**Background**

We build welding lines for double wire fence panels and sell them to panel makers. At present two people load the line wires by hand, and uneven wire ends spoil panels. We need a wire feeding gantry that stands in front of the welder, takes a full set of straight wires, evens up their rear ends and runs the set in. Customers do their own maintenance, often far from us, so wearing parts must be available from ordinary dealers.

**Goals**

- Handle 33 wires at 50 mm pitch, 5 to 8 mm thick and up to 3 m long, in sets of up to 60 kg.
- Take the wires lengthwise at 710 mm above the floor and deliver them at 860 mm, within 5 mm, to suit the supply table and the welder.
- Level the rear ends within 2 mm before feeding.
- Feed the set at least 1.25 m in no more than 3 s.
- Build cost of no more than 28,000 euros at 30 machines a year.

**Constraints**

- Floor space 2.4 m across the line and 3.2 m along it, moving parts included. Height at most 1.7 m, so that the operator sees the welder.
- It is moved in one piece by a 1.5 t crane.
- Supplies are 380 V three-phase and air at 0.6 MPa. The controls and drive electronics stand in the line's cabinet. The line's interlocked fence surrounds the gantry.
- Two shifts a day among welding dust, scale and spatter.
- No raised load may fall if air or power fails or the stop is pressed.
- We are a machine builder with a general fabrication, machining and paint shop. Foundries, forges, moulders, extruders, gear cutters, heat treaters and platers nearby take outside work.

---

**What a set of wires asks for**

An 8 mm wire 3 m long weighs 1.2 kg, so 33 of them weigh 39 kg. I size for the rated 60 kg, or 1.8 kg a wire. The set is 1600 mm wide. It has to rise 150 mm, be levelled, be gripped and then move.

I plan a feed of 1.39 m in 2.35 s with a smooth start and stop. That peaks at π/2 x 1.39/2.35 = 0.93 m/s and π²/2 x 1.39/2.35² = 1.24 m/s².

**Two carriages on one pair of rails**

One carriage could grip and feed, but the wires' tails would then drag, and nothing would push the ends level. So a feeder grips the wires, and a pusher behind it levels the tails and carries them along.

Each needs about 1.5 m of travel and is over 0.5 m long. On separate tracks, end to end, they would take about 4.1 m, and the floor allows 3.2 m. They therefore share two rails 910 mm apart, and the controller keeps their fronts at least 650 mm apart. A switch stops both at 640 mm, and buffers meet at 580 mm.

The rails hang under two guide beams, which leaves the floor free for the lifts. Carriages riding on top would sit 214 mm higher. That would push the lugs past the permitted height and almost double the lever between wires and slides, now 220 mm.

**Moving the feeder**

Carriage and clamp head weigh about 190 kg by estimate, and the wires 60 kg. The motor's rotor acts like another 0.0015 x (10/0.030)² = 167 kg. Accelerating all this takes 417 x 1.24 = 520 N. Wires sliding on the welder's table add 60 x 9.81 x 0.3 = 180 N, so the need is 700 N.

A 1.5 kW servo gives 7.2 N m. Through a 10:1 worm reducer at 80 % and a 30 mm pinion radius, that is 7.2 x 10 x 0.8/0.030 = 1920 N, and 5600 N at peak. The rated torque holds to 2000 rpm; at the feed's top speed 1.5 kW still gives about 1300 N. The margin is for a wire that catches.

Belts would need a separate run for each carriage. Two fixed racks serve both. A cross shaft in sealed pillow blocks turns a pinion at each side, so the carriage can't skew. Each rack has slotted holes and shifts up to 3 mm either way until both pinions bear. The pinions are catalogue gears, so that a customer can buy them nearby. Each, spares too, is ordered bored and with its keyway in line with a tooth. Keyed at random, the two pinions of a shaft could stand half a tooth pitch apart, or 4.7 mm, and differently on each carriage, while the racks' shift can suit only one of them. Racks and pinions are C45, module 3, with induction hardened teeth.

**One clamp for each wire**

A common clamping bar would bear on the thickest wires and leave the others loose. Each wire therefore has its own block, 48 mm wide at the 50 mm pitch, with a funnel and a square throat standing on its corner. A bought 32 mm air cylinder pushes a flat jaw up and presses the wire into the upper V on either side of the jaw's bore.

The piston gives 483 N less about 30 N for its spring. At a friction of 0.15 jaw and V together hold 0.15 x 453 x (1 + 1.41) = 160 N, against less than 10 N in a normal feed. The jaw meets 8 mm wire after 3.4 mm of its 10 mm stroke and 5 mm wire after 7 mm.

The blocks are milled from C45 bar, and their throats are broached and hardened. One valve feeds all 33 cylinders through three manifolds, because the cost aim doesn't allow a valve for each.

**A head that lifts and still takes the thrust**

The clamp head drops 150 mm to meet the incoming wires. If its two 20 mm piston rods also guided it, the peak thrust would bend each with 2800 N x 175 mm, which is 620 MPa. So two upright profile rails guide the head, and the cylinders only lift, through floating joints.

With the head raised for feeding, each of the two lower ball blocks takes 1920/4 + 1920 x 220/(2 x 90) = 2.8 kN, and 8.2 kN at peak, against a static rating of 28 kN.

Two 63 mm cylinders lift 3360 N. The head, about 87 kg, and a full set need 1440 N. The pusher's baffle uses the same bore and rails with a 50 mm stroke. It carries a flat stop bar, which pushes the tails level, and a comb 8 mm below the raised lift combs for tails that sag.

**Raising the set level**

Two notched combs lift the wires, each on two 50 mm cylinders. These give 2360 N, against 600 N of wire and about 250 N of moving parts. Ball bushes on two columns guide each lift. A torsion shaft with cranks and links makes both ends rise together when the load is lopsided. The links turn on catalogue flanged bushes of 12 mm bore, as bushes made to drawing could come only from us. Servo lifts would stop anywhere, but only two heights are needed, and air costs less.

**Welded tube, milled where a rail sits**

At 30 a year, castings would have to carry their patterns. Frame and carriages are S235 tube and laser-cut plate. Cold-formed tube may bow by 0.15 %, or 3.8 mm over a guide beam, which is too much for a rail. Flat bars are therefore welded on, and only their seats and shoulders are milled.

The 100 x 100 x 5 mm guide beam sags about 0.6 mm over its 2 m span with half the weight of both carriages, their heads and a full set, 1900 N, at its middle. Shims under its U-bolts level it.

Four 12 mm lugs take the crane hooks. If only two carry 1.1 t, each holds 5.4 kN on 2 x 14 x 12 mm beside its eye, or 16 MPa. Slings leaning 45° along the line also bend its 100 x 12 mm foot with 5.4 kN x 58 mm, or 130 MPa of S235's 235 MPa.

Loose carriages would roll as soon as the hanging gantry tilts, and could tip it. For lifting, the pusher is therefore pushed against the front buffers and the feeder against the rear ones. An M8 screw through the plate behind each buffer then pulls the carriage's deck tight. At a tilt of 15° the feeder pulls with 190 x 9.81 x 0.26 = 480 N, or 7 MPa in each of its two screws. Between lifts the four screws sit in the left front post, below the sign that calls for them.

**Air, cables and the stop**

Drag chains carry air, power and signals to the carriages. The motor cables run unbroken to connectors for the cabinet. The stop cuts the valves' supply and vents the cylinders. Spring-set rod locks then hold baffle and head, and pilot check valves hold the lifts.

**Building and service**

The frame is welded first. The bench-built lifts are strapped to its floor beams, the guide beams are hung, and the racks follow. Next come the carriages, then baffle and clamp head, then chains, air and wiring, and the guard last. Key holes in the carriage's front and rear cross bars reach the guide block screws that these bars cover. Each clamp comes off from below. Motors, reducers, rails, bearings, pinions, link bushes and cylinders are catalogue parts.

**Check against the brief**

- 33 wires, 5 to 8 mm, 60 kg: met by calculation. Wires of 3 m reach 0.9 m past the gantry when levelled; that the welder's table carries them there has to be agreed with you.
- Heights: met as drawn. The combs take wires within 1 mm of 710 mm. Clamped wire lies 1.4 mm (8 mm wire) to 3.5 mm (5 mm wire) above 860 mm, the price of a fixed V. Only 1.5 mm is left for weld and floor errors, so the guide beams' shims must also set this height.
- Ends level within 2 mm: not shown. The baffle's tube may bow by 0.15 % of 1780 mm, or 2.7 mm, so the stop bar's face must be milled after welding, which isn't in the model yet, and then tested.
- Feed: 1.39 m in 2.35 s against 1.25 m in 3 s, met by calculation. Top speed is 0.94 m/s, so little is in reserve.
- Space: met, at about 2.15 x 2.9 m of 2.4 x 3.2 m, and 1.50 m of 1.7 m high over the lugs.
- Crane: about 1.1 t by estimate, to be weighed.
- Raised loads: locks and check valves are fitted, to be tested with a full set.
- Dust and two shifts: to be tested. Blocks have wipers and bearings are sealed, but the racks are open and greased by hand; they need covers, still to be drawn.
- Supplies: met. The servos take 380 V, and the air forces above are worked at 0.6 MPa.
- Wearing parts from dealers: missed in part. Rails, blocks, bearings, reducers, cylinders, pinions and the links' bushes are; racks, jaws, clamp blocks and notched combs are made to drawing and must come from us. Before release, the racks must give way to catalogue ones, which the model doesn't have yet. These come in lengths of up to about 2 m, and the pinions run over 2.2 m, so it has to be worked out how the lengths join and where the rack pads' holes then lie. Such racks also have round holes, which must be milled into slots so that both pinions can still be made to bear, and the slots must leave the screw heads enough steel to sit on. Jaws, clamp blocks and combs have no catalogue equivalent that I know of: would a spare set delivered with each machine do?
- Cost: not costed. Parts and hours have yet to be priced against 28,000 euros. Stock tube, air lifts, one clamp valve and catalogue units serve it.

Two weak spots remain. A stop opens the clamps, so the wires lie loose in their throats. A pilot check valve with a bleed button must be added behind the clamp valve to keep them shut. The carriages have no brakes: if power fails, the cabinet's drives slow them by shorting the motors' windings, but they may still run on to their buffers. These must be shown to take 0.5 x 417 x 0.93² = 180 J, or the motors need brakes. The low guard only keeps people off the carriage's end, and the line's fence does the rest.

design.py (build123d, millimetres) builds the pieces and their assembly, and ends with product, the parts list, where each made piece names the folder of its shop programs. Its other words: bodies: what moves as one, the first standing still; joins: how the copies of a body hold; joints: a tree, each at 0 in the pose drawn; loops: pins that close a linkage; couples: gears, screws, belts and cables; cables: drawn only; order: each copy with the way it comes from, and how far; show: about six seconds of the product at work; carries: the load of its use; yearly: how many are made in a year; spec: the ratings, loads, sizes and flows of such a product; drives: what moves each axis; tools: tool points with their payload. Part 1 of 5:

FILE: design.py
"""Wire feeding gantry of a fence welding line: two servo carriages on overhead rails, two comb lifts and 33 wire clamps.

x runs along the guard from the machine's middle, y from the front posts toward the welder, z up from the floor.
"""
import math
from functools import cache
from itertools import pairwise

from build123d import *


SIDES = (-1, 1)
UP, DOWN, LEFT, RIGHT, FRONT, BACK = (0, 0, 1), (0, 0, -1), (-1, 0, 0), (1, 0, 0), (0, -1, 0), (0, 1, 0)
BASE = (Align.CENTER, Align.CENTER, Align.MIN)
ON_EDGE = (Align.CENTER, Align.MIN)
CLEAR = {3: 3.4, 4: 4.5, 5: 5.5, 6: 6.6, 8: 9, 10: 11, 12: 13.5}  # clearance holes by thread
G_HALF = 20.955  # pipe thread G1/2, ISO 228
PITCH = {3: 0.5, 4: 0.7, 5: 0.8, 6: 1, 8: 1.25, 10: 1.5, 12: 1.75, 14: 2, 16: 1.5, 18: 1, 20: 1.5, G_HALF: 1.814, 22: 1.5}
M8_BORE_D, M8_BORE_DEPTH = 15, 9  # counterbore for ISO 4762 M8
WASHER_T = 2.5  # ISO 7089 M12 and M14

# Wires
WIRES, WIRE_PITCH, WIRE_Z = 33, 50, 860
WIRE_XS = [(k - WIRES // 2) * WIRE_PITCH for k in range(WIRES)]
COMB_L, COMB_T, NOTCH_DEPTH, NOTCH_R, TIP_W = 1700, 5, 24, 4.5, 2

# Frame
WIDTH, DEPTH, HEIGHT = 2040, 2100, 1430
TUBE, WALL, POST_WALL = 100, 5, 6
FOOT_L, FOOT_W, FOOT_T, ANCHOR_D, ANCHOR_PITCH = 210, 120, 15, 14, (166, 76)
CAP_T = 4
POST_X, MIDDLE = (WIDTH - TUBE) / 2, DEPTH / 2
PORTAL_YS = (TUBE / 2, DEPTH - TUBE / 2)
POST_L, CROSS_L, LONG_L = HEIGHT - FOOT_T - CAP_T, WIDTH - 2 * TUBE, DEPTH - 2 * TUBE
TOP_Z, SIDE_Z, LOWER_Z = HEIGHT - TUBE / 2, 1370, 225  # beam centres
GAUGE = 455  # middle to each floor beam and guide beam
CABLE_HOLE_D, CABLE_HOLE_Z, CABLE_EXIT_Z = 32, 1070, 125
SPARE_HOLES = [(-26, 1278), (0, 1276), (26, 1278), (-15, 1019), (15, 1019)]
LOWER_HOLE_D, LOWER_HOLE_X, WINDOW_L, WINDOW_W, WINDOW_R, WINDOW_X = 28, -853, 80, 50, 10, 868
DRAIN_D, DRAIN_X = 20, 270
LUG_X, LUG_W, LUG_T, LUG_EYE_Z, LUG_EYE_D, LUG_R = 615, 100, 12, 42, 32, 30
SIGN_W, SIGN_H, SIGN_T, SIGN_Z, SIGN_PITCH = 84, 104, 1, 1371, (72, 92)

# Guide beams; their rear ends repeat the front ones
HANGER_L, HANGER_W, HANGER_T, STRAP_X = 180, 170, 18, 76
SHIM_W, SHIM_T = 28, 2
U_D, U_R, U_LEG, U_THREAD = 12, 16, 140, 40
U_HALF = (TUBE + U_D) / 2
GUIDE_TOP = HEIGHT - TUBE - SHIM_T - HANGER_T
GUIDE_Z, GUIDE_BOTTOM = GUIDE_TOP - TUBE / 2, GUIDE_TOP - TUBE
GUIDE_L, NOSE_L, NOSE_H, NOSE_DROP, SLOPE_L, SLOPE_HOLE_D = 2530, 100, 95, 50, 109.5, 22
NOSE_ANGLE = math.degrees(math.atan2(NOSE_DROP, NOSE_L))
GUIDE_SPARE_YS, GUIDE_SPARE_ZS = (1062, 1200), (-12, 2)
RAIL_L = GUIDE_L + 2 * NOSE_L
RAIL_PAD_W, RAIL_PAD_T, RAIL_SHOULDER = 50, 15, 4
RAIL_W, RAIL_H, RAIL_PITCH, RAIL_HOLES, RAIL_SEAT = 28, 26, 80, 34, 14  # HGR30 profile rail
RAIL_YS = [(k - (RAIL_HOLES - 1) / 2) * RAIL_PITCH for k in range(RAIL_HOLES)]
RAIL_TOP = GUIDE_BOTTOM - RAIL_PAD_T
RAIL_PAD_L = RAIL_HOLES * RAIL_PITCH / 2  # each pad is two lengths, milled in turn as the beam is moved along the table
RAIL_PAD_YS = [y + RAIL_PAD_L / 2 for y in RAIL_YS if y < 0]
BLOCK_W, BLOCK_L, BLOCK_STEEL_L, BLOCK_H, BLOCK_PITCH = 90, 97, 70, 42, (72, 52)  # HGW30CC flanged block
END_BLOCK_H, END_BLOCK_T, END_BLOCK_Z = 60, 20, 1233
DROP_W, DROP_H, DROP_T, DROP_R, DROP_PITCH = 90, 183, 20, 10, (56, 36)
LOCK_L, LOCK_X, LOCK_TAP, LOCK_Z, LOCK_PITCH = 80, 32, 18, 1200, (40, 40)  # for lifting, these screws pull the carriages against the end buffers; between lifts they sit in the left post
BUFFER_D, BUFFER_L, BUFFER_Z = 63, 50, 1115
TAB_W, TAB_H, TAB_L, TAB_T, TAB_Z = 50, 44, 45, 4, 1218
SENSOR_D, SENSOR_L, SENSOR_NUT_T, SENSOR_IN, SENSOR_Z, SENSOR_GAP = 18, 60, 4, 25, 1190, 4  # it looks down on the passing flag

# Rack drive
MODULE, TEETH, PRESSURE_ANGLE, BACKLASH = 3, 20, 20, 0.15
TOOTH_PITCH, PITCH_R = math.pi * MODULE, MODULE * TEETH / 2
RACK_SIZE, RACK_TEETH, RACK_HOLE_DROP, RACK_PITCH, RACK_HOLES = 30, 256, 11.5, 155, 16
RACK_L, RACK_SHIFT = RACK_TEETH * TOOTH_PITCH, 4 * TOOTH_PITCH  # toward the rear, so that the feeder stays in mesh on its buffers
RACK_HOLE_YS = [(k - (RACK_HOLES - 1) / 2) * RACK_PITCH for k in range(RACK_HOLES)]
RACK_PAD_L, RACK_PAD_H, RACK_PAD_T, RACK_PAD_Z, RACK_LEDGE = RACK_HOLES * RACK_PITCH / 2, 50, 10, 1255, 3
RACK_PAD_YS = [y + RACK_PAD_L / 2 for y in RACK_HOLE_YS if y < 0]
RACK_FLOAT, RACK_STOP_T, RACK_JACK_D, RACK_JACK_L = 3, 10, 10, 60  # the float is each way along the rack
PILLOW_H, PILLOW_L, PILLOW_W, PILLOW_FOOT, PILLOW_PITCH, PILLOW_SLOT, PILLOW_BOLT = 47.6, 167, 48, 18, 127, (20, 17), 14  # UCP207
PILLOW_X = 295
INSERT_D, INSERT_IN, INSERT_OUT, INSERT_SCREW = 47, 17.5, 25.4, 20
DECK_Z = RAIL_TOP - BLOCK_H
SHAFT_Z = DECK_Z + PILLOW_H
RACK_Z = SHAFT_Z + PITCH_R  # pitch line
RACK_HOLE_Z = RACK_SIZE - MODULE - RACK_HOLE_DROP  # above the pitch line
RACK_X = TUBE / 2 + RACK_PAD_T + RACK_SIZE / 2  # from the guide beam's middle
SHAFT_D, STUB_D, SHAFT_PLAY, LEAD_IN = 35, 25, 0.04, 1
HUB_D, HUB_L, PINION_L, PINION_GAP = 50, 20, 50, 3
SHAFT_END = GAUGE - TUBE / 2 - RACK_PAD_T - PINION_GAP
SHAFT_SHOULDER = SHAFT_END - PINION_L
MAIN_KEY, PINION_KEY = (10, 8, 80), (8, 7, 36)  # DIN 6885 A: width, height, length
SHAFT_KEY_DEPTH, HUB_KEY_DEPTH = {10: 5, 8: 4}, 3.3
COLLAR_D, COLLAR_L = 55, 35
REDUCER_W, REDUCER_HUB, REDUCER_HALF, REDUCER_FOOT, WORM_DROP, REDUCER_NECK = 112, 120, 86, 119, 75, 112.5  # size 075
REDUCER_PITCH, REDUCER_FLANGE, RATIO = (90, 120), 12, 10
MOTOR_SIZE, MOTOR_FLANGE, MOTOR_L, ENCODER_D, ENCODER_L = 130, 12, 138, 96, 28  # 130 frame: pilot 110, bolt circle 145, shaft 22
MOTOR_PILOT, MOTOR_CIRCLE, MOTOR_SHAFT_D, MOTOR_SHAFT_L = 110, 145, 22, 55
POWER_PLUG, ENCODER_PLUG = (-108, -118, -12), (-92, -152, 8)  # from the middle of the motor's flange

# Carriages; y from a carriage's front face. The feeder repeats the pusher
CARRIAGE_YS, CARRIAGE_L = (10, 1600), 430
PUSHER_RANGE, FEEDER_RANGE = (-270, 1230), (-1200, 330)  # the outer ends lie 25 short of the drop plates' buffers
BUFFER_POST, BUFFER_POST_L, GAP_SWITCH_Y, GAP_TAB_Y = 40, 100, 525, 486  # behind the pusher: its buffers meet the feeder when their fronts are 580 apart
DECK_W, DECK_T, BLOCK_Y, KEY_HOLE_D = 120, 15, 160, 14
CHEEK_W, CHEEK_H, CHEEK_WALL, CHEEK_HOLE_YS = 50, 120, 5, (125, 330)
CHEEK_Z, BAR_H, BAR_WALL, BAR_W, MID_BAR_W = DECK_Z - DECK_T - CHEEK_H / 2, 40, 4, 60, 100
BAR_L, BAR_Z = 2 * GAUGE - CHEEK_W, CHEEK_Z - CHEEK_H / 2 + BAR_H / 2
BAR_TOP, BAR_HOLE_D, BAR_HOLE_XS = BAR_Z + BAR_H / 2, 22, (-170, 170, 280)
SHAFT_Y = 290
PEDESTAL_W, PEDESTAL_H, SEAT_L, SEAT_W = 60, DECK_Z - DECK_T - BAR_TOP, 180, 70
PAD_L, PAD_W, PAD_T = 150, 120, SHAFT_Z - REDUCER_FOOT - BAR_TOP
MOUNT_XS, MOUNT_H, MOUNT_T, MOUNT_Z, MOUNT_THREAD, SLIDE_X = (85, 295), 145, 18, 1080, 15, 150
VALVE_XS, VALVE_L, VALVE_W, VALVE_H, VALVE_PITCH = (-345, 345), 115, 35, 22, 30
PUMP_PITCH, PUMP_FOOT, PUMP_W = 84, 6, 62
JUNCTION_X, JUNCTION_PITCH, JUNCTION_H, JUNCTION_PLUGS = -170, 96, 18, [(x, 0, 46) for x in range(-32, 33, 16)]
FLAG_T, FLAG_L, FLAG_LIP, FLAG_PITCH, FLAG_Y = 4, 100, 30, 30, 195  # y from the deck's middle

# The upright slides of baffle and head. Two rails take the feed's thrust; two cylinders only lift, through floating joints.
BAFFLE_STROKE, HEAD_STROKE = 50, 150
UPRIGHT_X, UPRIGHT_W, UPRIGHT_T, UPRIGHT_SHOULDER, UPRIGHT_THREAD = 260, 30, 40, 3, 15
TRACK_W, TRACK_H, TRACK_PITCH, TRACK_SEAT, TRACK_FOOT, TRACK_SPAN = 20, 17.5, 60, 9, 10, 170  # HGR20 profile rail; it is the stroke longer than the span
RUNNER_W, RUNNER_L, RUNNER_STEEL_L, RUNNER_H, RUNNER_FLANGE, RUNNER_PITCH, RUNNER_GAP = 63, 77.5, 50.5, 30, 10, (53, 40), 90  # HGW20CC flanged block
SLIDE_SIZE, SLIDE_BORE, SLIDE_ROD_D, SLIDE_PITCH, SLIDE_BASE_L, SLIDE_LOCK_L, SLIDE_Z, SLIDE_GAP = 77, 63, 20, (56.5, 56.5), 93, 38, 1035, 13  # ISO 21287 bolt pattern
SHELF, SHELF_T, SHELF_L, SHELF_PITCH = 100, 10, 120, (100, 50)
SLIDE_PLATE_T, SLIDE_PLATE_PITCH, JOINT_H = 16, 50, 37
HEAD_Y = CARRIAGE_L + MOUNT_T + SHELF / 2
BEAM, CLAMP_BEAM_H, APRON_T = 60, 40, 8
BEAM_TOP = SLIDE_Z - SLIDE_GAP - JOINT_H
BEAM_BOLT_XS = [s * SLIDE_X + i * SLIDE_PLATE_PITCH / 2 for s in SIDES for i in SIDES]

# Baffle; its hook plates stand between two wires
HOOK_X, HOOK_T = 469, 12
HOOK_OUTLINE = [(262, 995), (262, 815), (343, 742), (500, 742), (530, 762), (530, 805), (380, 805), (380, 915), (538, 915), (538, 995)]
BAFFLE_L, BAFFLE_W, BAFFLE_H, BAFFLE_WALL, BAFFLE_Y, BAFFLE_Z = 1780, 30, 60, 3, 485, 835
STOP_T, STOP_H, STOP_Z = 10, 50, 815  # the flat face that levels the wires' tails
COMB_SPACER_D, COMB_SPACER_WALL, COMB_SPACER_L = 14, 3.5, 32
BAFFLE_COMB_Y = BAFFLE_Y + BAFFLE_W / 2 + STOP_T + COMB_SPACER_L + COMB_T
BAFFLE_COMB_Z, BAFFLE_COMB_H, BAFFLE_SCREW_XS = 807, 64, range(-750, 751, 250)  # 8 under the raised lift combs: a tail of 5 mm wire sags by up to 6.4

CLAMP_SIZE, CLAMP_UNDER, CLAMP_OVER, CLAMP_BOLT, CLAMP_BORE_D, CLAMP_BORE_DEPTH = 48, 30, 32, 16, 11, 12
SPACER_H = BEAM_TOP - CLAMP_BEAM_H - WIRE_Z - CLAMP_OVER
FUNNEL_D, FUNNEL_L, FUNNEL_MOUTH, FUNNEL_ANGLE, THROAT, THROAT_PILOT = 42, 24, 34, 30, 10, 9.8
EXIT_D, EXIT_Z = 12, -1.5  # wider than the throat and lower than the open jaw, so that a wire's end finds no edge
JAW_D, JAW_PLAY, JAW_L, JAW_EDGE, JAW_TOP, JAW_STROKE, JAW_STUD = 22, 0.3, 20, 1.5, -6, 10, 8
JACK_SIZE, JACK_H, JACK_BOLT, JACK_THREAD, JACK_SPIGOT, JACK_PORT, JACK_ELBOW_L, JACK_ELBOW_LEAN = 44, 45, 17, 14, 3, (0, -34, -33), 20, 25
MANIFOLDS, MANIFOLD_T, MANIFOLD_H, MANIFOLD_DROP, MANIFOLD_PITCH = 3, 20, 32, 38, 450
MANIFOLD_GALLERY_D, MANIFOLD_GALLERY_Z, MANIFOLD_BOLT_Z = 10, 4, -10
OUTLETS = WIRES // MANIFOLDS
MANIFOLD_L = OUTLETS * WIRE_PITCH - 10
MANIFOLD_XS = [(k - MANIFOLDS // 2) * OUTLETS * WIRE_PITCH for k in range(MANIFOLDS)]

# Comb lifts; y from a lift's middle
LIFT_YS, LIFT_STROKE = (810, 1340), 150
SHOE_Z, SHOE_T, SHOE_XS, SHOE_W, LIFT_STRAP_Y = LOWER_Z + TUBE / 2, 15, (265, 380, 543), 300, 132
SHOE_TOP, HOSE_HOLE_D, HOSE_HOLE = SHOE_Z + SHOE_T, 22, (386, 72)
SILL_L, SILL_H, SILL_T, SILL_GAP, SILL_BEVEL = 1070, 60, 15, 188, (60, 30)
COLUMN_X, COLUMN, COLUMN_WALL, COLUMN_TOP, COLUMN_CAP_T = 505, 60, 4, 600, 12
BUSH_D, BUSH_L, BUSH_FLANGE, BUSH_FLANGE_T, BUSH_PITCH = 40, 112, 48, 8, 36  # LMK25LUU
ROD_D, ROD_L, ROD_THREAD = 25, 310, 25
RAM_X, RAM_SIZE, RAM_FLANGE_T, RAM_L, RAM_BORE, RAM_PITCH = 430, 62, 10, 243, 50, (47, 86)  # SC50 with its rear flange
RAM_ROD_OUT, RAM_THREAD, RAM_NUT_T = 57, 32, 8
RAM_TOP = SHOE_TOP + RAM_FLANGE_T + RAM_L
RAM_PORTS = [(0, -46, z) for z in (RAM_FLANGE_T + 40, RAM_FLANGE_T + RAM_L - 40)]
TABLE_Z, TABLE_L, TABLE_W, TABLE_T = 640, 1080, 90, 12
COUPLING_Z = RAM_TOP + RAM_ROD_OUT - RAM_THREAD + RAM_NUT_T
COUPLING_D, COUPLING_L, COUPLING_THREADS = 32, TABLE_Z - COUPLING_Z, (31, 26)
LIFT_COMB_Y, LIFT_COMB_H, LIFT_COMB_LEG, LIFT_COMB_R, LIFT_COMB_BOLT_Y, LIFT_COMB_BOLT_XS = -15, 77, 42, 6, -34, (-475, -225, 225, 475)
MAGNET_H, MAGNET_T, MAGNET_Z = 16, 6, 46  # z above the comb's foot
TORSION_Z, TORSION_D, TORSION_BODY, CRANK_X, CRANK_T = SHOE_TOP + PILLOW_H, 50, 276, 335, 20
ARM, EAR_Z, EAR_W, CRANK_TIP_D = 225, 615, 36, 36
SQUARE, SQUARE_D = 24, 32  # the shaft's ends: a jammed lift twists them with 270 N m
CRANK_ANGLE = math.degrees(math.asin((EAR_Z - TORSION_Z) / 2 / ARM))
KNEE = (-ARM * math.cos(math.radians(CRANK_ANGLE)), (EAR_Z + TORSION_Z) / 2)
LINK_W, LINK_T, PIN_D, PIN_L, LINER_D, LINER_L, LINER_FLANGE_D, LINER_FLANGE_T, LINER_TIGHT = 32, 12, 12, 16, 18, 9, 24, 3, 0.05
LINER_BORE = 12.03  # F7 as bought; it closes toward H7 as it is pressed in
EAR_X = CRANK_X + CRANK_T + LINER_FLANGE_T + PIN_L

# Drag chains
CHAIN_POST_X, CHAIN_POST, CHAIN_POST_WALL, TRAY_Z, CHAIN_ARM_T, CHAIN_ARM_W, CHAIN_ARM_XS = -820, 50, 5, 1050, 6, 70, (-855, -585)
TRAY_XS, TRAY_W, TRAY_H, TRAY_T, TRAY_R, TRAY_YS = (-637, -747), 86, 34, 2, 3, (-130, 2085)
CHAIN_W, CHAIN_IN, CHAIN_H, CHAIN_PITCH, CHAIN_LINKS, CHAIN_PIN_D, CHAIN_PLAY, CHAIN_FLEX = 74, 56, 50, 66, 23, 22, 0.2, 56  # a joint bends one way only, by these degrees
CHAIN_TOP, CHAIN_ANCHOR_Y, CHAIN_END_L, CHAIN_END_T, CHAIN_BOLT_X, CHAIN_BOLT_Y = 1300, 990, 46, 5, 14, 30
CHAIN_BEND = (180, 163, 115, 65, 20, 17, 15, 0)  # the headings of its links from the tray round to the upper run, which sags
BRACKET_T, BRACKET_YS, BRACKET_X, BRACKET_ZS, BRACKET_BOLTS = 6, (-28, 60), -560, (1050, 1120), [(y, z) for y in (18, 48) for z in (1070, 1100)]
BRACKET_CHAIN_Y, BRACKET_NOTCH = -16, (-500, 2)  # the notch lets a buffer reach the cheek

# Guard
GUARD_Y, GUARD_ZS, GUARD_TUBE, GUARD_WALL, GUARD_BOLT_DROP, RETURN_L, VENT_D = -390, (760, 1065), 20, 2, 39, 435, 3.5
GUARD_H, GUARD_Z = GUARD_ZS[1] - GUARD_ZS[0], sum(GUARD_ZS) / 2
GUARD_BOLT_ZS = [GUARD_Z + s * (GUARD_H / 2 - GUARD_BOLT_DROP) for s in SIDES]
RETURN_YS = (GUARD_Y, GUARD_Y + RETURN_L - GUARD_TUBE)
MESH_D, MESH_W, MESH_H, MESH_SHIFT, MESH_CRIMP, MESH_R = 4, 176, 152, -65, (1.2, 4), 40

# Controls and air
BOX_X, BOX_W, BOX_D, BOX_H, BOX_T, BOX_LIP = 986, 132, 98, 290, 2, 16
BOX_Z, BOX_BOLTS, LID_PITCH = HEIGHT - BOX_H / 2, [(x, z) for x in (-26, 26) for z in (1180, 1390)], (108, 270)
LID_SCREWS, LID_TAB_L = [(x, k * LID_PITCH[1] / 2) for k in (-1, 1, 0) for x in (-LID_PITCH[0] / 2, LID_PITCH[0] / 2)], 18
BUTTON_D, BEZEL_H, BUTTON_XS, BUTTON_ZS = 22, 13, (-32, 32), (108, 39, -30, -99)
LIT_BUTTONS = (1, 6)  # their places on the panel
CONTACT_PITCH = (14, 26)  # the terminals of a contact block
GLAND_D, GLAND_Z = 16, 1225
DIN_RAIL_W, DIN_RAIL_H, DIN_RAIL_T, TERMINAL_PITCH = 35, 7.5, 1, 3.5  # TS35 rail, EN 60715
CASE_STRIP, BUTTON_STRIP, BUTTON_STRIP_Z = (24, 65, 43), (20, 45, 32), 1310  # blocks, their length and their height with the rail
CASE_W, CASE_D, CASE_H, CASE_WALL, CASE_X, CASE_Z, CASE_LID_T, CASE_LID_PITCH = 160, 85, 200, 5, -710, 1280, 3, (140, 180)  # terminal box
CASE_BOLTS, CASE_BOSS_H = [(x, 75) for x in (-50, 50)], 10
FLOOR_GLANDS, SIDE_GLANDS, TRUNK_GLAND, TRUNK_GLAND_D = [(48, 28), (-48, 28), (-48, 60), (-14, 60)], [(28, 62), (60, 62)], (26, 58), 20
PLUG_X, PLUG_ZS, PLUG_PITCH, PLUG_L, PLUG_ENTRY_XS = -853, (1355, 1405), 104, 90, (-28, 0, 28)
EARTH_Z, EARTH_T, EARTH_END = 1295, 2, (20, 0, 3)  # the frame's earth point
CLINCH_D = 5.4  # hole for a self-clinching nut M4
FILTER_X, FILTER_Y, FILTER_ZS, FILTER_BOLT_X, FILTER_BOLT_Z, FILTER_W = 975, -58, (830, 478), 27, 75, 76
RISER_D, RISER_WALL, RISER_ZS, RISER_TEE_Z, RISER_END_T = 42, 4, (400, 960), 816, 15
RISER_BOSS_D, RISER_BOSS_X = 25, -14  # the side port's flat sealing face
RISER_STRAP_L, RISER_STRAP_H, RISER_STRAP_T, RISER_STRAP_ZS, RISER_STRAP_PITCH = 80, 30, 5, (470, 900), 64
RISER_X = POST_X - TUBE / 2 - RISER_STRAP_T - RISER_D / 2
ELBOW_OUT, ELBOW_LEG, ELBOW_STUD = 16, 34, 12
MAIN_TUBE_D, CARRIAGE_TUBE_D = 12, 10
MAIN, MAIN_YS, MAIN_Z, MAIN_TAB_YS, MAIN_TAB_W, MAIN_TAB_T, MAIN_TAB_ZS = 40, (760, 1680), 138, (860, 1560), 50, 10, (112, 235)
MAIN_X, MAIN_VALVE_YS, MAIN_JUNCTION_Y = GAUGE - TUBE / 2 - MAIN_TAB_T - MAIN / 2, (1075, 1390), 1620
MAIN_GALLERY_D, MAIN_BOLT_Z = 14, 14  # the screws pass above and below the gallery


# ---- Features that many pieces share


def grid(pitch):
    return [(i * pitch[0] / 2, j * pitch[1] / 2) for i in SIDES for j in SIDES]


def pegs(d, length, places, way=UP, mode=Mode.ADD):
    """Round stubs that start at each place and run along way."""
    with Locations(*[Plane(place, z_dir=way) for place in places]):
        Cylinder(d / 2, length, align=BASE, mode=mode)


def holes(d, depth, places, way=DOWN):
    pegs(d, depth, places, way, Mode.SUBTRACT)


def block(xs, ys, zs, mode=Mode.ADD):
    with Locations([(sum(xs) / 2, sum(ys) / 2, sum(zs) / 2)]):
        Box(abs(xs[1] - xs[0]), abs(ys[1] - ys[0]), abs(zs[1] - zs[0]), mode=mode)


def about(size):
    return -size / 2, size / 2


def strip_bolts(strip):
    """The two screws of a terminal strip's rail, beyond its end stops."""
    return about(strip[0] * TERMINAL_PITCH + 24)


def tube_section(plane, w, h, wall):
    """A cold-formed hollow section, EN 10219."""
    with BuildSketch(plane) as section:
        RectangleRounded(w, h, 2 * wall)
        RectangleRounded(w - 2 * wall, h - 2 * wall, wall, mode=Mode.SUBTRACT)
    return section.sketch


def outline(plane, corners):
    with BuildSketch(plane) as shape:
        with BuildLine():
            Polyline(*corners, close=True)
        make_face()
    return shape.sketch


def folded(plane, corners, t, radius):
    """The section of a bent sheet along its middle line, with that inside radius."""
    with BuildSketch(plane) as section:
        with BuildLine() as middle:
            FilletPolyline(*corners, radius=radius + t / 2)
        with BuildLine(mode=Mode.PRIVATE) as edge:
            sides = [middle.wire().offset_2d(t / 2, side=side, closed=False) for side in (Side.LEFT, Side.RIGHT)]
            add(sides)
            for end in (Vector(corners[0]), Vector(corners[-1])):
                Line(*[side.vertices().sort_by_distance(end)[0] for side in sides])
        make_face(edge.edges())
    return section.sketch


def notches(plane, top):
    """The 90 degree notches of a comb, with round roots."""
    half = (WIRE_PITCH - TIP_W) / 2
    with BuildSketch() as notch:
        Polygon((-half - TIP_W / 4, TIP_W / 4), (0, -NOTCH_DEPTH), (half + TIP_W / 4, TIP_W / 4), align=None)
        fillet(notch.vertices().sort_by(Axis.Y)[0], NOTCH_R)
    with BuildSketch(plane) as row:
        with Locations([(x, top) for x in WIRE_XS]):
            add(notch.sketch)
    return row.sketch


def keyseat(key, x, d):
    """The round-ended seat of a key on top of a shaft along X."""
    with BuildSketch(Plane.XY.offset(d / 2 - SHAFT_KEY_DEPTH[key[0]])) as seat:
        with Locations((x, 0)):
            SlotOverall(key[2], key[0])
    return seat.sketch


def keyed_bore(plane, d, width):
    """A bore with its keyway along the sketch's x."""
    with BuildSketch(plane) as bore:
        Circle(d / 2)
        Rectangle(d / 2 + HUB_KEY_DEPTH, width, align=(Align.MIN, Align.CENTER))
    return bore.sketch


# ---- Frame


def post_tube():
    extrude(tube_section(Plane.XY.offset(FOOT_T), TUBE, TUBE, POST_WALL), POST_L)


def guard_fixing(side):
    holes(6, POST_WALL, [(side * TUBE / 2, RETURN_YS[1] - TUBE / 2, z) for z in GUARD_BOLT_ZS], (-side, 0, 0))


def make_left_post():
    with BuildPart() as post:
        post_tube()
        holes(CABLE_HOLE_D, POST_WALL, [(0, -TUBE / 2, CABLE_HOLE_Z)], BACK)
        holes(CLEAR[5], POST_WALL, [(x, -TUBE / 2, z) for x, z in SPARE_HOLES], BACK)
        holes(3, POST_WALL, [(x, -TUBE / 2, SIGN_Z + z) for x, z in grid(SIGN_PITCH)], BACK)
        holes(8, POST_WALL, [(x, -TUBE / 2, LOCK_Z + z) for x, z in grid(LOCK_PITCH)], BACK)
        guard_fixing(-1)
    return post.part


def make_right_post():
    with BuildPart() as post:
        post_tube()
        holes(CABLE_HOLE_D, POST_WALL, [(0, -TUBE / 2, z) for z in (CABLE_HOLE_Z, GLAND_Z)], BACK)
        holes(CABLE_HOLE_D, POST_WALL, [(-TUBE / 2, 0, CABLE_EXIT_Z)], RIGHT)
        holes(5, POST_WALL, [(x, -TUBE / 2, z) for x, z in BOX_BOLTS], BACK)
        holes(4, POST_WALL, [(BOX_X - POST_X, -TUBE / 2, BUTTON_STRIP_Z + z) for z in strip_bolts(BUTTON_STRIP)], BACK)
        holes(6, POST_WALL, [(FILTER_X - POST_X + s * FILTER_BOLT_X, -TUBE / 2, z + FILTER_BOLT_Z) for z in FILTER_ZS for s in SIDES], BACK)
        holes(6, POST_WALL, [(-TUBE / 2, s * RISER_STRAP_PITCH / 2, z) for z in RISER_STRAP_ZS for s in SIDES], RIGHT)
        guard_fixing(1)
    return post.part


def make_rear_post():
    with BuildPart() as post:
        post_tube()
        holes(CABLE_HOLE_D, POST_WALL, [(0, TUBE / 2, CABLE_HOLE_Z)], FRONT)
    return post.part


def make_foot():
    with BuildPart() as foot:
        with BuildSketch():
            RectangleRounded(FOOT_L, FOOT_W, 3)
            with Locations(grid(ANCHOR_PITCH)):
                Circle(ANCHOR_D / 2, mode=Mode.SUBTRACT)  # M12 floor anchors
        extrude(amount=FOOT_T)
    return foot.part


def make_post_cap():
    with BuildPart() as cap:
        with BuildSketch():
            RectangleRounded(TUBE, TUBE, 2 * POST_WALL)
        extrude(amount=CAP_T)
    return cap.part


def make_top_beam():
    """The rear one carries the terminal box and the parked line connectors."""
    with BuildPart() as beam:
        extrude(tube_section(Plane.YZ, TUBE, TUBE, WALL), CROSS_L / 2, both=True)
        holes(CLEAR[6], WALL, [(0, 0, -TUBE / 2)], UP)  # vent
        holes(5, WALL, [(CASE_X + x, TUBE / 2, CASE_Z + z - TOP_Z) for x, z in CASE_BOLTS], FRONT)
        holes(5, WALL, [(PLUG_X + x, TUBE / 2, z - TOP_Z) for x in about(PLUG_PITCH) for z in PLUG_ZS], FRONT)
    return beam.part


def make_lower_beam():
    with BuildPart() as beam:
        extrude(tube_section(Plane.YZ, TUBE, TUBE, WALL), CROSS_L / 2, both=True)
        holes(LOWER_HOLE_D, WALL, [(LOWER_HOLE_X, 0, TUBE / 2)])
        holes(DRAIN_D, WALL, [(s * DRAIN_X, TUBE / 2, 0) for s in SIDES], FRONT)
        with BuildSketch(Plane.XY.offset(TUBE / 2)):
            with Locations((WINDOW_X, 0)):
                RectangleRounded(WINDOW_L, WINDOW_W, WINDOW_R)
        extrude(amount=-WALL, mode=Mode.SUBTRACT)
    return beam.part


def make_long_beam():
    with BuildPart() as beam:
        extrude(tube_section(Plane.XZ, TUBE, TUBE, WALL), LONG_L / 2, both=True)
        holes(CLEAR[6], WALL, [(0, 0, -TUBE / 2)], UP)  # vent
    return beam.part


def make_lug():
    with BuildPart() as lug:
        with BuildSketch():
            with BuildLine():
                crown = CenterArc((0, LUG_EYE_Z), LUG_R, 25, 130)
                Polyline(crown @ 1, (-LUG_W / 2, 0), (LUG_W / 2, 0), crown @ 0)
            make_face()
            with Locations((0, LUG_EYE_Z)):
                Circle(LUG_EYE_D / 2, mode=Mode.SUBTRACT)
        extrude(amount=LUG_T)
    return lug.part


def make_sign():
    with BuildPart() as sign:
        with BuildSketch():
            RectangleRounded(SIGN_W, SIGN_H, 4)
            with Locations(grid(SIGN_PITCH)):
                Circle(CLEAR[3] / 2, mode=Mode.SUBTRACT)
        extrude(amount=SIGN_T)
    return sign.part


# ---- Guide beams: along Y, with the rack on the +X side


def make_guide_tube():
    with BuildPart() as tube:
        extrude(tube_section(Plane.XZ, TUBE, TUBE, WALL), GUIDE_L / 2, both=True)
        holes(CLEAR[5], WALL, [(-TUBE / 2, s * y, z) for s in SIDES for y in GUIDE_SPARE_YS for z in GUIDE_SPARE_ZS], RIGHT)
    return tube.part


def make_nose():
    """The tapered end of a guide beam: a folded channel, since the mill doesn't take the whole beam"""
    half = (TUBE - WALL) / 2
    with BuildPart() as nose:
        extrude(folded(Plane.XZ, [(-half, NOSE_H), (-half, WALL / 2), (half, WALL / 2), (half, NOSE_H)], WALL, WALL), NOSE_L, dir=FRONT)
        extrude(outline(Plane.YZ, [(0, NOSE_H), (-NOSE_L, NOSE_H), (-NOSE_L, NOSE_H - NOSE_DROP)]), TUBE, both=True, mode=Mode.SUBTRACT)
    return nose.part


def make_nose_cover():
    with BuildPart() as cover:
        with BuildSketch():
            Rectangle(TUBE, SLOPE_L, align=(Align.CENTER, Align.MAX))
            with Locations((0, -SLOPE_L / 3)):
                Circle(SLOPE_HOLE_D / 2, mode=Mode.SUBTRACT)
        extrude(amount=CAP_T)
    return cover.part


def make_end_block():
    with BuildPart() as end:
        with BuildSketch():
            RectangleRounded(TUBE, END_BLOCK_H, 2)
        extrude(amount=END_BLOCK_T)
        with Locations([(x, y, END_BLOCK_T) for x, y in grid(DROP_PITCH)]):
            Hole(8 / 2)
    return end.part


def make_drop_plate():
    """Its origin lies between the four screws."""
    with BuildPart() as plate:
        with BuildSketch() as shape:
            with Locations((0, END_BLOCK_H / 2)):
                Rectangle(DROP_W, DROP_H, align=(Align.CENTER, Align.MAX))
            fillet(shape.vertices().group_by(Axis.Y)[0], DROP_R)
        extrude(amount=DROP_T)
        with Locations([(x, y, DROP_T) for x, y in grid(DROP_PITCH)]):
            CounterBoreHole(CLEAR[8] / 2, M8_BORE_D / 2, M8_BORE_DEPTH)
        with Locations((LOCK_X, DECK_Z - DECK_T / 2 - END_BLOCK_Z, DROP_T)):
            Hole(CLEAR[8] / 2)
        with Locations((0, BUFFER_Z - END_BLOCK_Z, DROP_T)):
            Hole(12 / 2)
    return plate.part


def make_hanger_plate():
    with BuildPart() as plate:
        with BuildSketch():
            RectangleRounded(HANGER_L, HANGER_W, 3)
        extrude(amount=HANGER_T)
        with Locations([(x, y, HANGER_T) for x, y in grid((2 * STRAP_X, 2 * U_HALF))]):
            Hole(CLEAR[12] / 2)
    return plate.part


def make_shim():
    """One lies under each U-bolt, picked from a set of 0.5 to 4 mm to bring both rails level and square; the beams then slide under their U-bolts until a carriage runs freely."""
    with BuildPart() as shim:
        with BuildSketch():
            RectangleRounded(SHIM_W, HANGER_W, 3)
            with GridLocations(0, 2 * U_HALF, 1, 2):
                Circle(CLEAR[12] / 2, mode=Mode.SUBTRACT)
        extrude(amount=SHIM_T)
    return shim.part


def make_rail_pad():
    """Its seat, z = 0, and the shoulder that holds the rail straight are milled after welding."""
    with BuildPart() as pad:
        with BuildSketch():
            Rectangle(RAIL_PAD_W, RAIL_PAD_L)
        extrude(amount=RAIL_PAD_T)
        block((RAIL_W / 2, RAIL_PAD_W / 2), about(RAIL_PAD_L), (-RAIL_SHOULDER, 0))
        holes(8, RAIL_PAD_T, [(0, y, 0) for y in RAIL_PAD_YS], UP)
    return pad.part


def make_rack_pad():
    """Its seat and the ledge over the rack's back are milled after welding, true to the rail's seat: they set the backlash and hold the rack straight."""
    with BuildPart() as pad:
        with BuildSketch(Plane.YZ):
            Rectangle(RACK_PAD_L, RACK_PAD_H)
        extrude(amount=RACK_PAD_T)
        block((RACK_PAD_T, RACK_PAD_T + RACK_LEDGE), about(RACK_PAD_L), (RACK_Z + RACK_SIZE - MODULE - RACK_PAD_Z, RACK_PAD_H / 2))
        holes(8, RACK_PAD_T, [(RACK_PAD_T, y, RACK_Z + RACK_HOLE_Z - RACK_PAD_Z) for y in RACK_PAD_YS], LEFT)
    return pad.part


def make_rack_stop():
    """It takes the screw that shifts a rack until both pinions bear, and then locks it endways. The screw is at its origin."""
    with BuildPart() as stop:
        block((TUBE / 2 - RACK_X, RACK_SIZE / 2), about(RACK_SIZE), (0, RACK_STOP_T))
        holes(RACK_JACK_D, RACK_STOP_T, [(0, 0, 0)], UP)
    return stop.part


def make_rack():
    """Along Y with its teeth down; z = 0 is the pitch line. Its screw holes are slots, for phasing it to the other rack. The cutter rounds the roots"""
    slope, half, root = math.tan(math.radians(PRESSURE_ANGLE)), (TOOTH_PITCH / 2 - BACKLASH) / 2, 1.25 * MODULE
    tooth = [(s * (half + z * slope), z) for s, z in ((-1, root), (-1, -MODULE), (1, -MODULE), (1, root))]
    teeth = [((k + 0.5) * TOOTH_PITCH - RACK_L / 2 + y, z) for k in range(RACK_TEETH) for y, z in tooth]
    corners = [(RACK_L / 2, root), (RACK_L / 2, RACK_SIZE - MODULE), (-RACK_L / 2, RACK_SIZE - MODULE), (-RACK_L / 2, root)]
    with BuildPart() as rack:
        extrude(outline(Plane.YZ.offset(-RACK_SIZE / 2), teeth + corners), RACK_SIZE, dir=RIGHT)
        for width, depth in ((M8_BORE_D, M8_BORE_DEPTH), (CLEAR[8], RACK_SIZE)):
            with BuildSketch(Plane.YZ.offset(RACK_SIZE / 2)):
                with Locations([(y, RACK_HOLE_Z) for y in RACK_HOLE_YS]):
                    SlotCenterToCenter(2 * RACK_FLOAT, width)
            extrude(amount=-depth, mode=Mode.SUBTRACT)
    return rack.part


def make_u_bolt():
    """It hugs a frame tube whose top is z = 0."""
    with BuildPart() as bolt:
        with BuildLine(Plane.XZ):
            FilletPolyline((-U_HALF, -U_LEG), (-U_HALF, U_D / 2), (U_HALF, U_D / 2), (U_HALF, -U_LEG), radius=U_R)
        with BuildSketch(Plane.XY.offset(-U_LEG)):
            with Locations((-U_HALF, 0)):
                Circle(U_D / 2)
        sweep()
    return bolt.part


def make_sensor_tab():
    """An angle whose foot, on z = 0, carries the sensor; its upright's outside is y = 0."""
    with BuildPart() as tab:
        extrude(folded(Plane.YZ, [(TAB_T / 2, TAB_H), (TAB_T / 2, TAB_T / 2), (TAB_L, TAB_T / 2)], TAB_T, TAB_T), TAB_W / 2, both=True)
        holes(SENSOR_D + 0.5, TAB_T, [(0, SENSOR_IN, TAB_T)])
    return tab.part


# ---- Carriage frames


def make_cheek():
    """A side member, along Y from the carriage's front face."""
    with BuildPart() as cheek:
        extrude(tube_section(Plane.XZ.offset(-CAP_T), CHEEK_W, CHEEK_H, CHEEK_WALL), CARRIAGE_L - 2 * CAP_T, dir=BACK)
        holes(CABLE_HOLE_D, CHEEK_W, [(-CHEEK_W / 2, y, 0) for y in CHEEK_HOLE_YS], RIGHT)
        holes(5, CHEEK_WALL, [(-CHEEK_W / 2, y, z - CHEEK_Z) for y, z in BRACKET_BOLTS], RIGHT)
    return cheek.part


def make_cheek_cap():
    with BuildPart() as cap:
        with BuildSketch():
            RectangleRounded(CHEEK_W, CHEEK_H, 2 * CHEEK_WALL)
        extrude(amount=CAP_T)
    return cap.part


def make_deck():
    """The plate under two guide blocks; its top is z = 0."""
    with BuildPart() as deck:
        with BuildSketch():
            Rectangle(DECK_W, CARRIAGE_L)
        extrude(amount=-DECK_T)
        with Locations([(0, s * BLOCK_Y) for s in SIDES]), Locations(grid(BLOCK_PITCH)):
            Hole(CLEAR[10] / 2)
        holes(5, 16, [(DECK_W / 2, s * y, -DECK_T / 2) for s in SIDES for y in (FLAG_Y - FLAG_PITCH, FLAG_Y)], LEFT)
        for s in SIDES:  # for the lock screws
            holes(8, LOCK_TAP, [(s * LOCK_X, -s * CARRIAGE_L / 2, -DECK_T / 2)], (0, s, 0))
    return deck.part


def key_holes(end):
    """They let a straight key through a cross bar to the two guide block screws above it"""
    y = end * (BLOCK_Y + BLOCK_PITCH[1] / 2 - (CARRIAGE_L - BAR_W) / 2)
    holes(KEY_HOLE_D, BAR_H, [(s * (GAUGE - BLOCK_PITCH[0] / 2), y, BAR_H / 2) for s in SIDES])


def make_front_bar():
    with BuildPart() as bar:
        extrude(tube_section(Plane.YZ, BAR_W, BAR_H, BAR_WALL), BAR_L / 2, both=True)
        key_holes(-1)
    return bar.part


def make_mid_bar():
    with BuildPart() as bar:
        extrude(tube_section(Plane.YZ, MID_BAR_W, BAR_H, BAR_WALL), BAR_L / 2, both=True)
        holes(CLEAR[5], BAR_H, [(s * PILLOW_X, 0, BAR_H / 2) for s in SIDES])  # they vent the pedestals too
    return bar.part


def make_rear_bar():
    with BuildPart() as bar:
        extrude(tube_section(Plane.YZ, BAR_W, BAR_H, BAR_WALL), BAR_L / 2, both=True)
        key_holes(1)
        holes(BAR_HOLE_D, BAR_WALL, [(x, -BAR_W / 2, 0) for x in BAR_HOLE_XS], BACK)
        holes(4, BAR_WALL, [(x + s * VALVE_PITCH / 2, 0, BAR_H / 2) for x in VALVE_XS for s in SIDES])
        holes(4, BAR_WALL, [(JUNCTION_X + s * JUNCTION_PITCH / 2, 0, BAR_H / 2) for s in SIDES])
        holes(4, BAR_WALL, [(s * PUMP_PITCH / 2, 6, BAR_H / 2) for s in SIDES])
    return bar.part


def make_pedestal():
    with BuildPart() as pedestal:
        extrude(tube_section(Plane.XY, PEDESTAL_W, MID_BAR_W, BAR_WALL), PEDESTAL_H)
    return pedestal.part


def make_bearing_seat():
    """Its top is z = 0."""
    with BuildPart() as seat:
        with BuildSketch():
            Rectangle(SEAT_W, SEAT_L)
        extrude(amount=-DECK_T)
        with Locations([(0, s * PILLOW_PITCH / 2) for s in SIDES]):
            Hole(PILLOW_BOLT / 2)
    return seat.part


def make_reducer_pad():
    """Its top is z = 0."""
    with BuildPart() as pad:
        with BuildSketch():
            Rectangle(PAD_W, PAD_L)
        extrude(amount=-PAD_T)
        with Locations(grid(REDUCER_PITCH)):
            Hole(CLEAR[10] / 2)
    return pad.part


RUNNER_BOLTS = [(UPRIGHT_X - SLIDE_X + x, z + y) for z in about(RUNNER_GAP) for x, y in grid(RUNNER_PITCH)]


def make_slide_mount():
    """The upright plate behind the rear bar that carries two runners and a cylinder's shelf. Its seat, z = 0, is faced with its twin's after welding."""
    with BuildPart() as mount:
        block([x - SLIDE_X for x in MOUNT_XS], about(MOUNT_H), (-MOUNT_T, 0))
        holes(8, MOUNT_THREAD, [(x, y, 0) for x, y in grid(SHELF_PITCH)])
        holes(5, MOUNT_THREAD, [(x, y, 0) for x, y in RUNNER_BOLTS])
    return mount.part


def make_shelf():
    """A length of aluminium angle; the cylinder stands on z = 0."""
    with BuildPart() as shelf:
        block(about(SHELF_L), about(SHELF), (-SHELF_T, 0))
        block(about(SHELF_L), (-SHELF / 2, SHELF_T - SHELF / 2), (0, SHELF - SHELF_T))
        holes(SLIDE_ROD_D + 4, SHELF_T, [(0, 0, 0)])
        holes(CLEAR[8], SHELF_T, [(x, y, 0) for x, y in grid(SLIDE_PITCH)])
        holes(CLEAR[8], SHELF_T, [(x, -SHELF / 2, MOUNT_Z - SLIDE_Z + z) for x, z in grid(SHELF_PITCH)], BACK)
    return shelf.part


def make_buffer_post():
    with BuildPart() as post:
        Box(BUFFER_POST, BUFFER_POST, BUFFER_POST_L, align=BASE)
        holes(12, 20, [(0, 0, BUFFER_POST_L)])
    return post.part


def make_flag():
    """A limit sensor's target, on either end of the right deck's edge: it runs under the sensor 10 past the range's end. z = 0 is its screws' height."""
    rise = SENSOR_Z - SENSOR_GAP - FLAG_T / 2 - DECK_Z + DECK_T / 2
    with BuildPart() as flag:
        extrude(folded(Plane.XZ, [(FLAG_T / 2, -DECK_T / 2), (FLAG_T / 2, rise), (FLAG_LIP, rise)], FLAG_T, FLAG_T), FLAG_L / 2, both=True)
        holes(CLEAR[5], FLAG_T, [(0, y, 0) for y in (-FLAG_PITCH, 0, FLAG_PITCH)], RIGHT)
    return flag.part


def chain_bracket(chain_x):
    """From the left cheek round the guide beam to the top of a chain, in the carriage's frame."""
    half, face = BRACKET_T / 2, -GAUGE - CHEEK_W / 2
    corners = [(face - half, BRACKET_ZS[0]), (face - half, BRACKET_ZS[1]), (BRACKET_X, BRACKET_ZS[1]), (BRACKET_X, CHAIN_TOP + half), (chain_x - CHAIN_W / 2, CHAIN_TOP + half)]
    with BuildPart() as bracket:
        extrude(folded(Plane.XZ.offset(-BRACKET_YS[0]), corners, BRACKET_T, BRACKET_T), BRACKET_YS[1] - BRACKET_YS[0], dir=BACK)
        block((BRACKET_NOTCH[0], face), (BRACKET_YS[0], BRACKET_NOTCH[1]), (BRACKET_ZS[0], BRACKET_ZS[1] + half), Mode.SUBTRACT)
        holes(CLEAR[5], BRACKET_T, [(face, y, z) for y, z in BRACKET_BOLTS], LEFT)
        holes(CLEAR[6], BRACKET_T, [(chain_x + s * CHAIN_BOLT_X, BRACKET_CHAIN_Y, CHAIN_TOP) for s in SIDES], UP)
    return bracket.part


def make_short_bracket():
    return chain_bracket(TRAY_XS[0])


def make_long_bracket():
    return chain_bracket(TRAY_XS[1])


# ---- Carriage drives


def stepped_shaft(steps):
    """Half the section of a shaft along X, from (diameter, end) of each step out from its middle, with lead-ins."""
    half = []
    for (d, end), start in zip(steps, [0] + [end for _, end in steps]):
        half += [(start, d / 2), (end - LEAD_IN, d / 2), (end, d / 2 - LEAD_IN)]
    half = half[1:] + [(steps[-1][1], 0)]
    return outline(Plane.XY, [(-x, r) for x, r in reversed(half)] + half)


CROSS_STEPS = [(SHAFT_D - SHAFT_PLAY, SHAFT_SHOULDER), (STUB_D - SHAFT_PLAY, SHAFT_END)]
CROSS_KEYS = [(MAIN_KEY, 0, SHAFT_D)] + [(PINION_KEY, s * (SHAFT_END - PINION_L / 2), STUB_D) for s in SIDES]


def make_cross_shaft():
    with BuildPart() as shaft:
        revolve(stepped_shaft(CROSS_STEPS), Axis.X)
        for key, x, d in CROSS_KEYS:
            extrude(keyseat(key, x, d), key[1], mode=Mode.SUBTRACT)
    return shaft.part


def make_pinion():
    """A catalogue gear, along Z from its hub's face; a tooth and the keyway point along X, so that both shafts fit the same two racks."""
    base, root, tip = PITCH_R * math.cos(math.radians(PRESSURE_ANGLE)), PITCH_R - 1.25 * MODULE, PITCH_R + MODULE
    involute = lambda r: math.sqrt((r / base) ** 2 - 1) - math.acos(base / r)
    half = lambda r: (TOOTH_PITCH / 2 - BACKLASH) / 2 / PITCH_R + involute(PITCH_R) - involute(max(r, base))
    flank = lambda r, s: (r * math.cos(half(r)), s * r * math.sin(half(r)))
    with BuildSketch() as tooth:
        with BuildLine():
            for s in SIDES:
                Spline(*[flank(base + (tip - base) * (k / 5) ** 2, s) for k in range(6)])
            Polyline(flank(base, -1), flank(root - 1, -1), flank(root - 1, 1), flank(base, 1))
            ThreePointArc(flank(tip, -1), (tip, 0), flank(tip, 1))
        make_face()
    with BuildPart() as pinion:
        with BuildSketch(Plane.XY.offset(HUB_L)):
            Circle(root)
            with PolarLocations(0, TEETH):
                add(tooth.sketch)
        extrude(amount=PINION_L - HUB_L)
        Cylinder(HUB_D / 2, HUB_L, align=BASE)
        with Locations(Plane.XY.offset(PINION_L), Plane(origin=(0, 0, 0), z_dir=DOWN)):
            CounterSinkHole(STUB_D / 2, (STUB_D + LEAD_IN) / 2, counter_sink_angle=90)
        extrude(keyed_bore(Plane.XY, STUB_D, PINION_KEY[0]), PINION_L, mode=Mode.SUBTRACT)
        holes(8, HUB_D / 2, [(0, 0, HUB_L / 2)], LEFT)
    return pinion.part


def make_collar():
    with BuildPart() as collar:
        Cylinder(COLLAR_D / 2, COLLAR_L, align=BASE)
        with Locations((0, 0, COLLAR_L)):
            Hole(SHAFT_D / 2)
        chamfer(collar.edges().filter_by(GeomType.CIRCLE), LEAD_IN)
        for way in (LEFT, FRONT):
            holes(8, COLLAR_D / 2, [(0, 0, COLLAR_L / 2)], way)
    return collar.part


# ---- Baffle and clamp head


def head_beam(length, height):
    """A tube whose top, z = 0, is tapped for the flanges of two floating joints."""
    extrude(tube_section(Plane.YZ.shift_origin((0, 0, -height / 2)), BEAM, height, WALL), length / 2, both=True)
    holes(6, WALL, [(x, 0, 0) for x in BEAM_BOLT_XS])


def track_holes(stroke):
    """The screws of an upright's rail, from its middle."""
    count = (TRACK_SPAN + stroke) // TRACK_PITCH + 1
    return [(k - (count - 1) / 2) * TRACK_PITCH for k in range(count)]


def upright(stroke):
    """Along Y from its rail's middle. The rail's seat, z = 0, and its shoulder are milled with the twin's after both are welded to their beam."""
    ys = (-(TRACK_SPAN + stroke) / 2 - TRACK_FOOT, (TRACK_SPAN + stroke) / 2)
    with BuildPart() as bar:
        block(about(UPRIGHT_W), ys, (0, UPRIGHT_T))
        block((TRACK_W / 2, UPRIGHT_W / 2), ys, (-UPRIGHT_SHOULDER, 0))
        holes(5, UPRIGHT_THREAD, [(0, y, 0) for y in track_holes(stroke)], UP)
    return bar.part


def make_baffle_upright():
    return upright(BAFFLE_STROKE)


def make_head_upright():
    return upright(HEAD_STROKE)


def make_yoke():
    with BuildPart() as yoke:
        head_beam(2 * HOOK_X, BEAM)
    return yoke.part


def make_hook_plate():
    """Drawn as y and z of the carriage."""
    with BuildPart() as hook:
        with BuildSketch() as shape:
            add(outline(Plane.XY, HOOK_OUTLINE))
            fillet(shape.vertices(), 6)
        extrude(amount=HOOK_T)
    return hook.part


def make_baffle_bar():
    with BuildPart() as bar:
        extrude(tube_section(Plane.YZ, BAFFLE_W, BAFFLE_H, BAFFLE_WALL), BAFFLE_L / 2, both=True)
    return bar.part


def make_stop_bar():
    with BuildPart() as bar:
        with BuildSketch():
            Rectangle(COMB_L, STOP_H, align=ON_EDGE)
        extrude(amount=STOP_T)
        holes(6, STOP_T, [(x, BAFFLE_Z - STOP_Z, STOP_T) for x in BAFFLE_SCREW_XS])
    return bar.part


def make_comb_spacer():
    """It holds the comb so far from the stop bar that the shortest tails lie in their notches too."""
    with BuildPart() as spacer:
        Cylinder(COMB_SPACER_D / 2, COMB_SPACER_L, align=BASE)
        Hole(COMB_SPACER_D / 2 - COMB_SPACER_WALL)
    return spacer.part


def make_baffle_comb():
    with BuildPart() as comb:
        with BuildSketch():
            Rectangle(COMB_L - WIRE_PITCH + 2 * TIP_W, BAFFLE_COMB_H, align=ON_EDGE)
            with Locations([(x, BAFFLE_Z - BAFFLE_COMB_Z) for x in BAFFLE_SCREW_XS]):
                Circle(CLEAR[6] / 2, mode=Mode.SUBTRACT)
        extrude(amount=COMB_T)
        extrude(notches(Plane.XY, BAFFLE_COMB_H), COMB_T, mode=Mode.SUBTRACT)
    return comb.part


JACK_BOLTS = [(s * JACK_BOLT, s * JACK_BOLT) for s in SIDES]

CLAMP_BOLTS = [(s * CLAMP_BOLT, -s * CLAMP_BOLT) for s in SIDES]
VEE = [(x * THROAT / math.sqrt(2), z * THROAT / math.sqrt(2)) for x, z in ((0, 1), (-1, 0), (0, -1), (1, 0))]  # x and z of the throat, a square on its corner
MANIFOLD_BOLT_XS = [x + s * MANIFOLD_PITCH / 2 for x in MANIFOLD_XS for s in SIDES]


def make_clamp_beam():
    with BuildPart() as beam:
        head_beam(COMB_L, CLAMP_BEAM_H)
        holes(6, WALL, [(x + dx, dy, -CLAMP_BEAM_H) for x in WIRE_XS for dx, dy in CLAMP_BOLTS], UP)
    return beam.part


def make_apron():
    """The clamp beam's face, which carries the manifolds; its top is y = 0."""
    with BuildPart() as apron:
        with BuildSketch():
            Rectangle(COMB_L, BEAM, align=(Align.CENTER, Align.MAX))
        extrude(amount=APRON_T)
        holes(5, APRON_T, [(x, MANIFOLD_BOLT_Z - MANIFOLD_DROP, APRON_T) for x in MANIFOLD_BOLT_XS])
    return apron.part


def make_beam_cap():
    with BuildPart() as cap:
        with BuildSketch():
            RectangleRounded(BEAM, BEAM, 2 * WALL)
        extrude(amount=CAP_T)
    return cap.part


def make_clamp_spacer():
    with BuildPart() as spacer:
        Box(CLAMP_SIZE, CLAMP_SIZE, SPACER_H, align=BASE)
        holes(CLEAR[6], SPACER_H, [(x, y, SPACER_H) for x, y in CLAMP_BOLTS])
    return spacer.part


def make_clamp_block():
    """The wire runs along Y. One reamed bore guides the jaw and centres its cylinder."""
    mouth = -CLAMP_SIZE / 2 - FUNNEL_L
    with BuildPart() as clamp:
        block(about(CLAMP_SIZE), about(CLAMP_SIZE), (-CLAMP_UNDER, CLAMP_OVER))
        pegs(FUNNEL_D, FUNNEL_L, [(0, mouth, 0)], BACK)
        with Locations(Plane.XZ.offset(-mouth)):
            CounterSinkHole(THROAT_PILOT / 2, FUNNEL_MOUTH / 2, counter_sink_angle=2 * FUNNEL_ANGLE)
        holes(EXIT_D, CLAMP_SIZE / 2, [(0, 0, EXIT_Z)], BACK)
        extrude(outline(Plane.XZ, VEE), -mouth, both=True, mode=Mode.SUBTRACT)
        with Locations(Plane((0, 0, -CLAMP_UNDER), z_dir=DOWN)):
            CounterSinkHole(JAW_D / 2, (JAW_D + LEAD_IN) / 2, counter_sink_angle=90)
        with Locations(*[Plane((x, y, -CLAMP_UNDER), z_dir=DOWN) for x, y in CLAMP_BOLTS]):
            CounterBoreHole(CLEAR[6] / 2, CLAMP_BORE_D / 2, CLAMP_BORE_DEPTH)
        holes(5, JACK_THREAD, [(x, y, -CLAMP_UNDER) for x, y in JACK_BOLTS], UP)
    return clamp.part


def make_jaw():
    """A round anvil on the piston rod, free in its bore; a wire's end rides over the chamfer of its hardened face."""
    with BuildPart() as jaw:
        Cylinder((JAW_D - JAW_PLAY) / 2, JAW_L, align=BASE)
        chamfer(jaw.edges().sort_by(Axis.Z)[-1], JAW_EDGE)
        holes(6, JAW_STUD + 4, [(0, 0, 0)], UP)
    return jaw.part


# ---- Comb lifts


def make_shoe():
    """The right-hand foot of a lift, drawn at its x."""
    inner, step, outer = SHOE_XS
    half = [(inner, SILL_GAP / 2), (step, SILL_GAP / 2), (step, SHOE_W / 2), (outer, SHOE_W / 2)]
    with BuildPart() as shoe:
        with BuildSketch() as shape:
            add(outline(Plane.XY, [(x, -y) for x, y in half] + half[::-1]))
            fillet(shape.vertices(), 6)
            with Locations((GAUGE, 0)), Locations(grid((2 * U_HALF, 2 * LIFT_STRAP_Y))):
                Circle(CLEAR[12] / 2, mode=Mode.SUBTRACT)
            with Locations([(HOSE_HOLE[0], s * HOSE_HOLE[1]) for s in SIDES]):
                Circle(HOSE_HOLE_D / 2, mode=Mode.SUBTRACT)
        extrude(amount=SHOE_T)
        holes(PILLOW_BOLT, SHOE_T, [(PILLOW_X, s * PILLOW_PITCH / 2, SHOE_T) for s in SIDES])
        holes(8, SHOE_T, [(RAM_X + x, y, SHOE_T) for x, y in grid(RAM_PITCH)])
    return shoe.part


def make_sill():
    half = [(SILL_L / 2, 0), (SILL_L / 2, SILL_H - SILL_BEVEL[1]), (SILL_L / 2 - SILL_BEVEL[0], SILL_H)]
    with BuildPart() as sill:
        extrude(outline(Plane.XY, half + [(-x, y) for x, y in reversed(half)]), SILL_T, dir=UP)
    return sill.part


def make_column():
    with BuildPart() as column:
        extrude(tube_section(Plane.XY, COLUMN, COLUMN, COLUMN_WALL), COLUMN_TOP - SHOE_TOP)
    return column.part


def make_column_cap():
    with BuildPart() as cap:
        with BuildSketch():
            RectangleRounded(COLUMN, COLUMN, 2 * COLUMN_WALL)
        extrude(amount=COLUMN_CAP_T)
        with Locations((0, 0, COLUMN_CAP_T)):
            CounterSinkHole(BUSH_D / 2, (BUSH_D + LEAD_IN) / 2, counter_sink_angle=90)
            with Locations(grid((BUSH_PITCH, BUSH_PITCH))):
                Hole(5 / 2)
    return cap.part


def make_guide_rod():
    """Its tapped top is z = 0."""
    with BuildPart() as rod:
        with BuildSketch():
            Circle(ROD_D / 2)
        extrude(amount=-ROD_L)
        chamfer(rod.edges().filter_by(GeomType.CIRCLE), LEAD_IN)
        holes(10, ROD_THREAD, [(0, 0, 0)])
    return rod.part


def make_coupling():
    """M16 x 1.5 below for the piston rod, M10 above for the table."""
    with BuildPart() as coupling:
        Cylinder(COUPLING_D / 2, COUPLING_L, align=BASE)
        chamfer(coupling.edges().filter_by(GeomType.CIRCLE), LEAD_IN)
        holes(16, COUPLING_THREADS[0], [(0, 0, 0)], UP)
        holes(10, COUPLING_THREADS[1], [(0, 0, COUPLING_L)])
    return coupling.part


def make_table():
    with BuildPart() as table:
        with BuildSketch():
            RectangleRounded(TABLE_L, TABLE_W, 3)
        extrude(amount=TABLE_T)
        holes(CLEAR[10], TABLE_T, [(s * x, 0, TABLE_T) for s in SIDES for x in (RAM_X, COLUMN_X)])
        holes(8, TABLE_T, [(x, LIFT_COMB_BOLT_Y, TABLE_T) for x in LIFT_COMB_BOLT_XS])
    return table.part


def make_ear():
    """It hangs under the table; the pin is at its origin."""
    with BuildPart() as ear:
        with BuildSketch():
            Circle(EAR_W / 2)
            Rectangle(EAR_W, TABLE_Z - EAR_Z, align=ON_EDGE)
        extrude(amount=CRANK_T)
        with Locations((0, 0, CRANK_T)):
            Hole(10 / 2)
    return ear.part
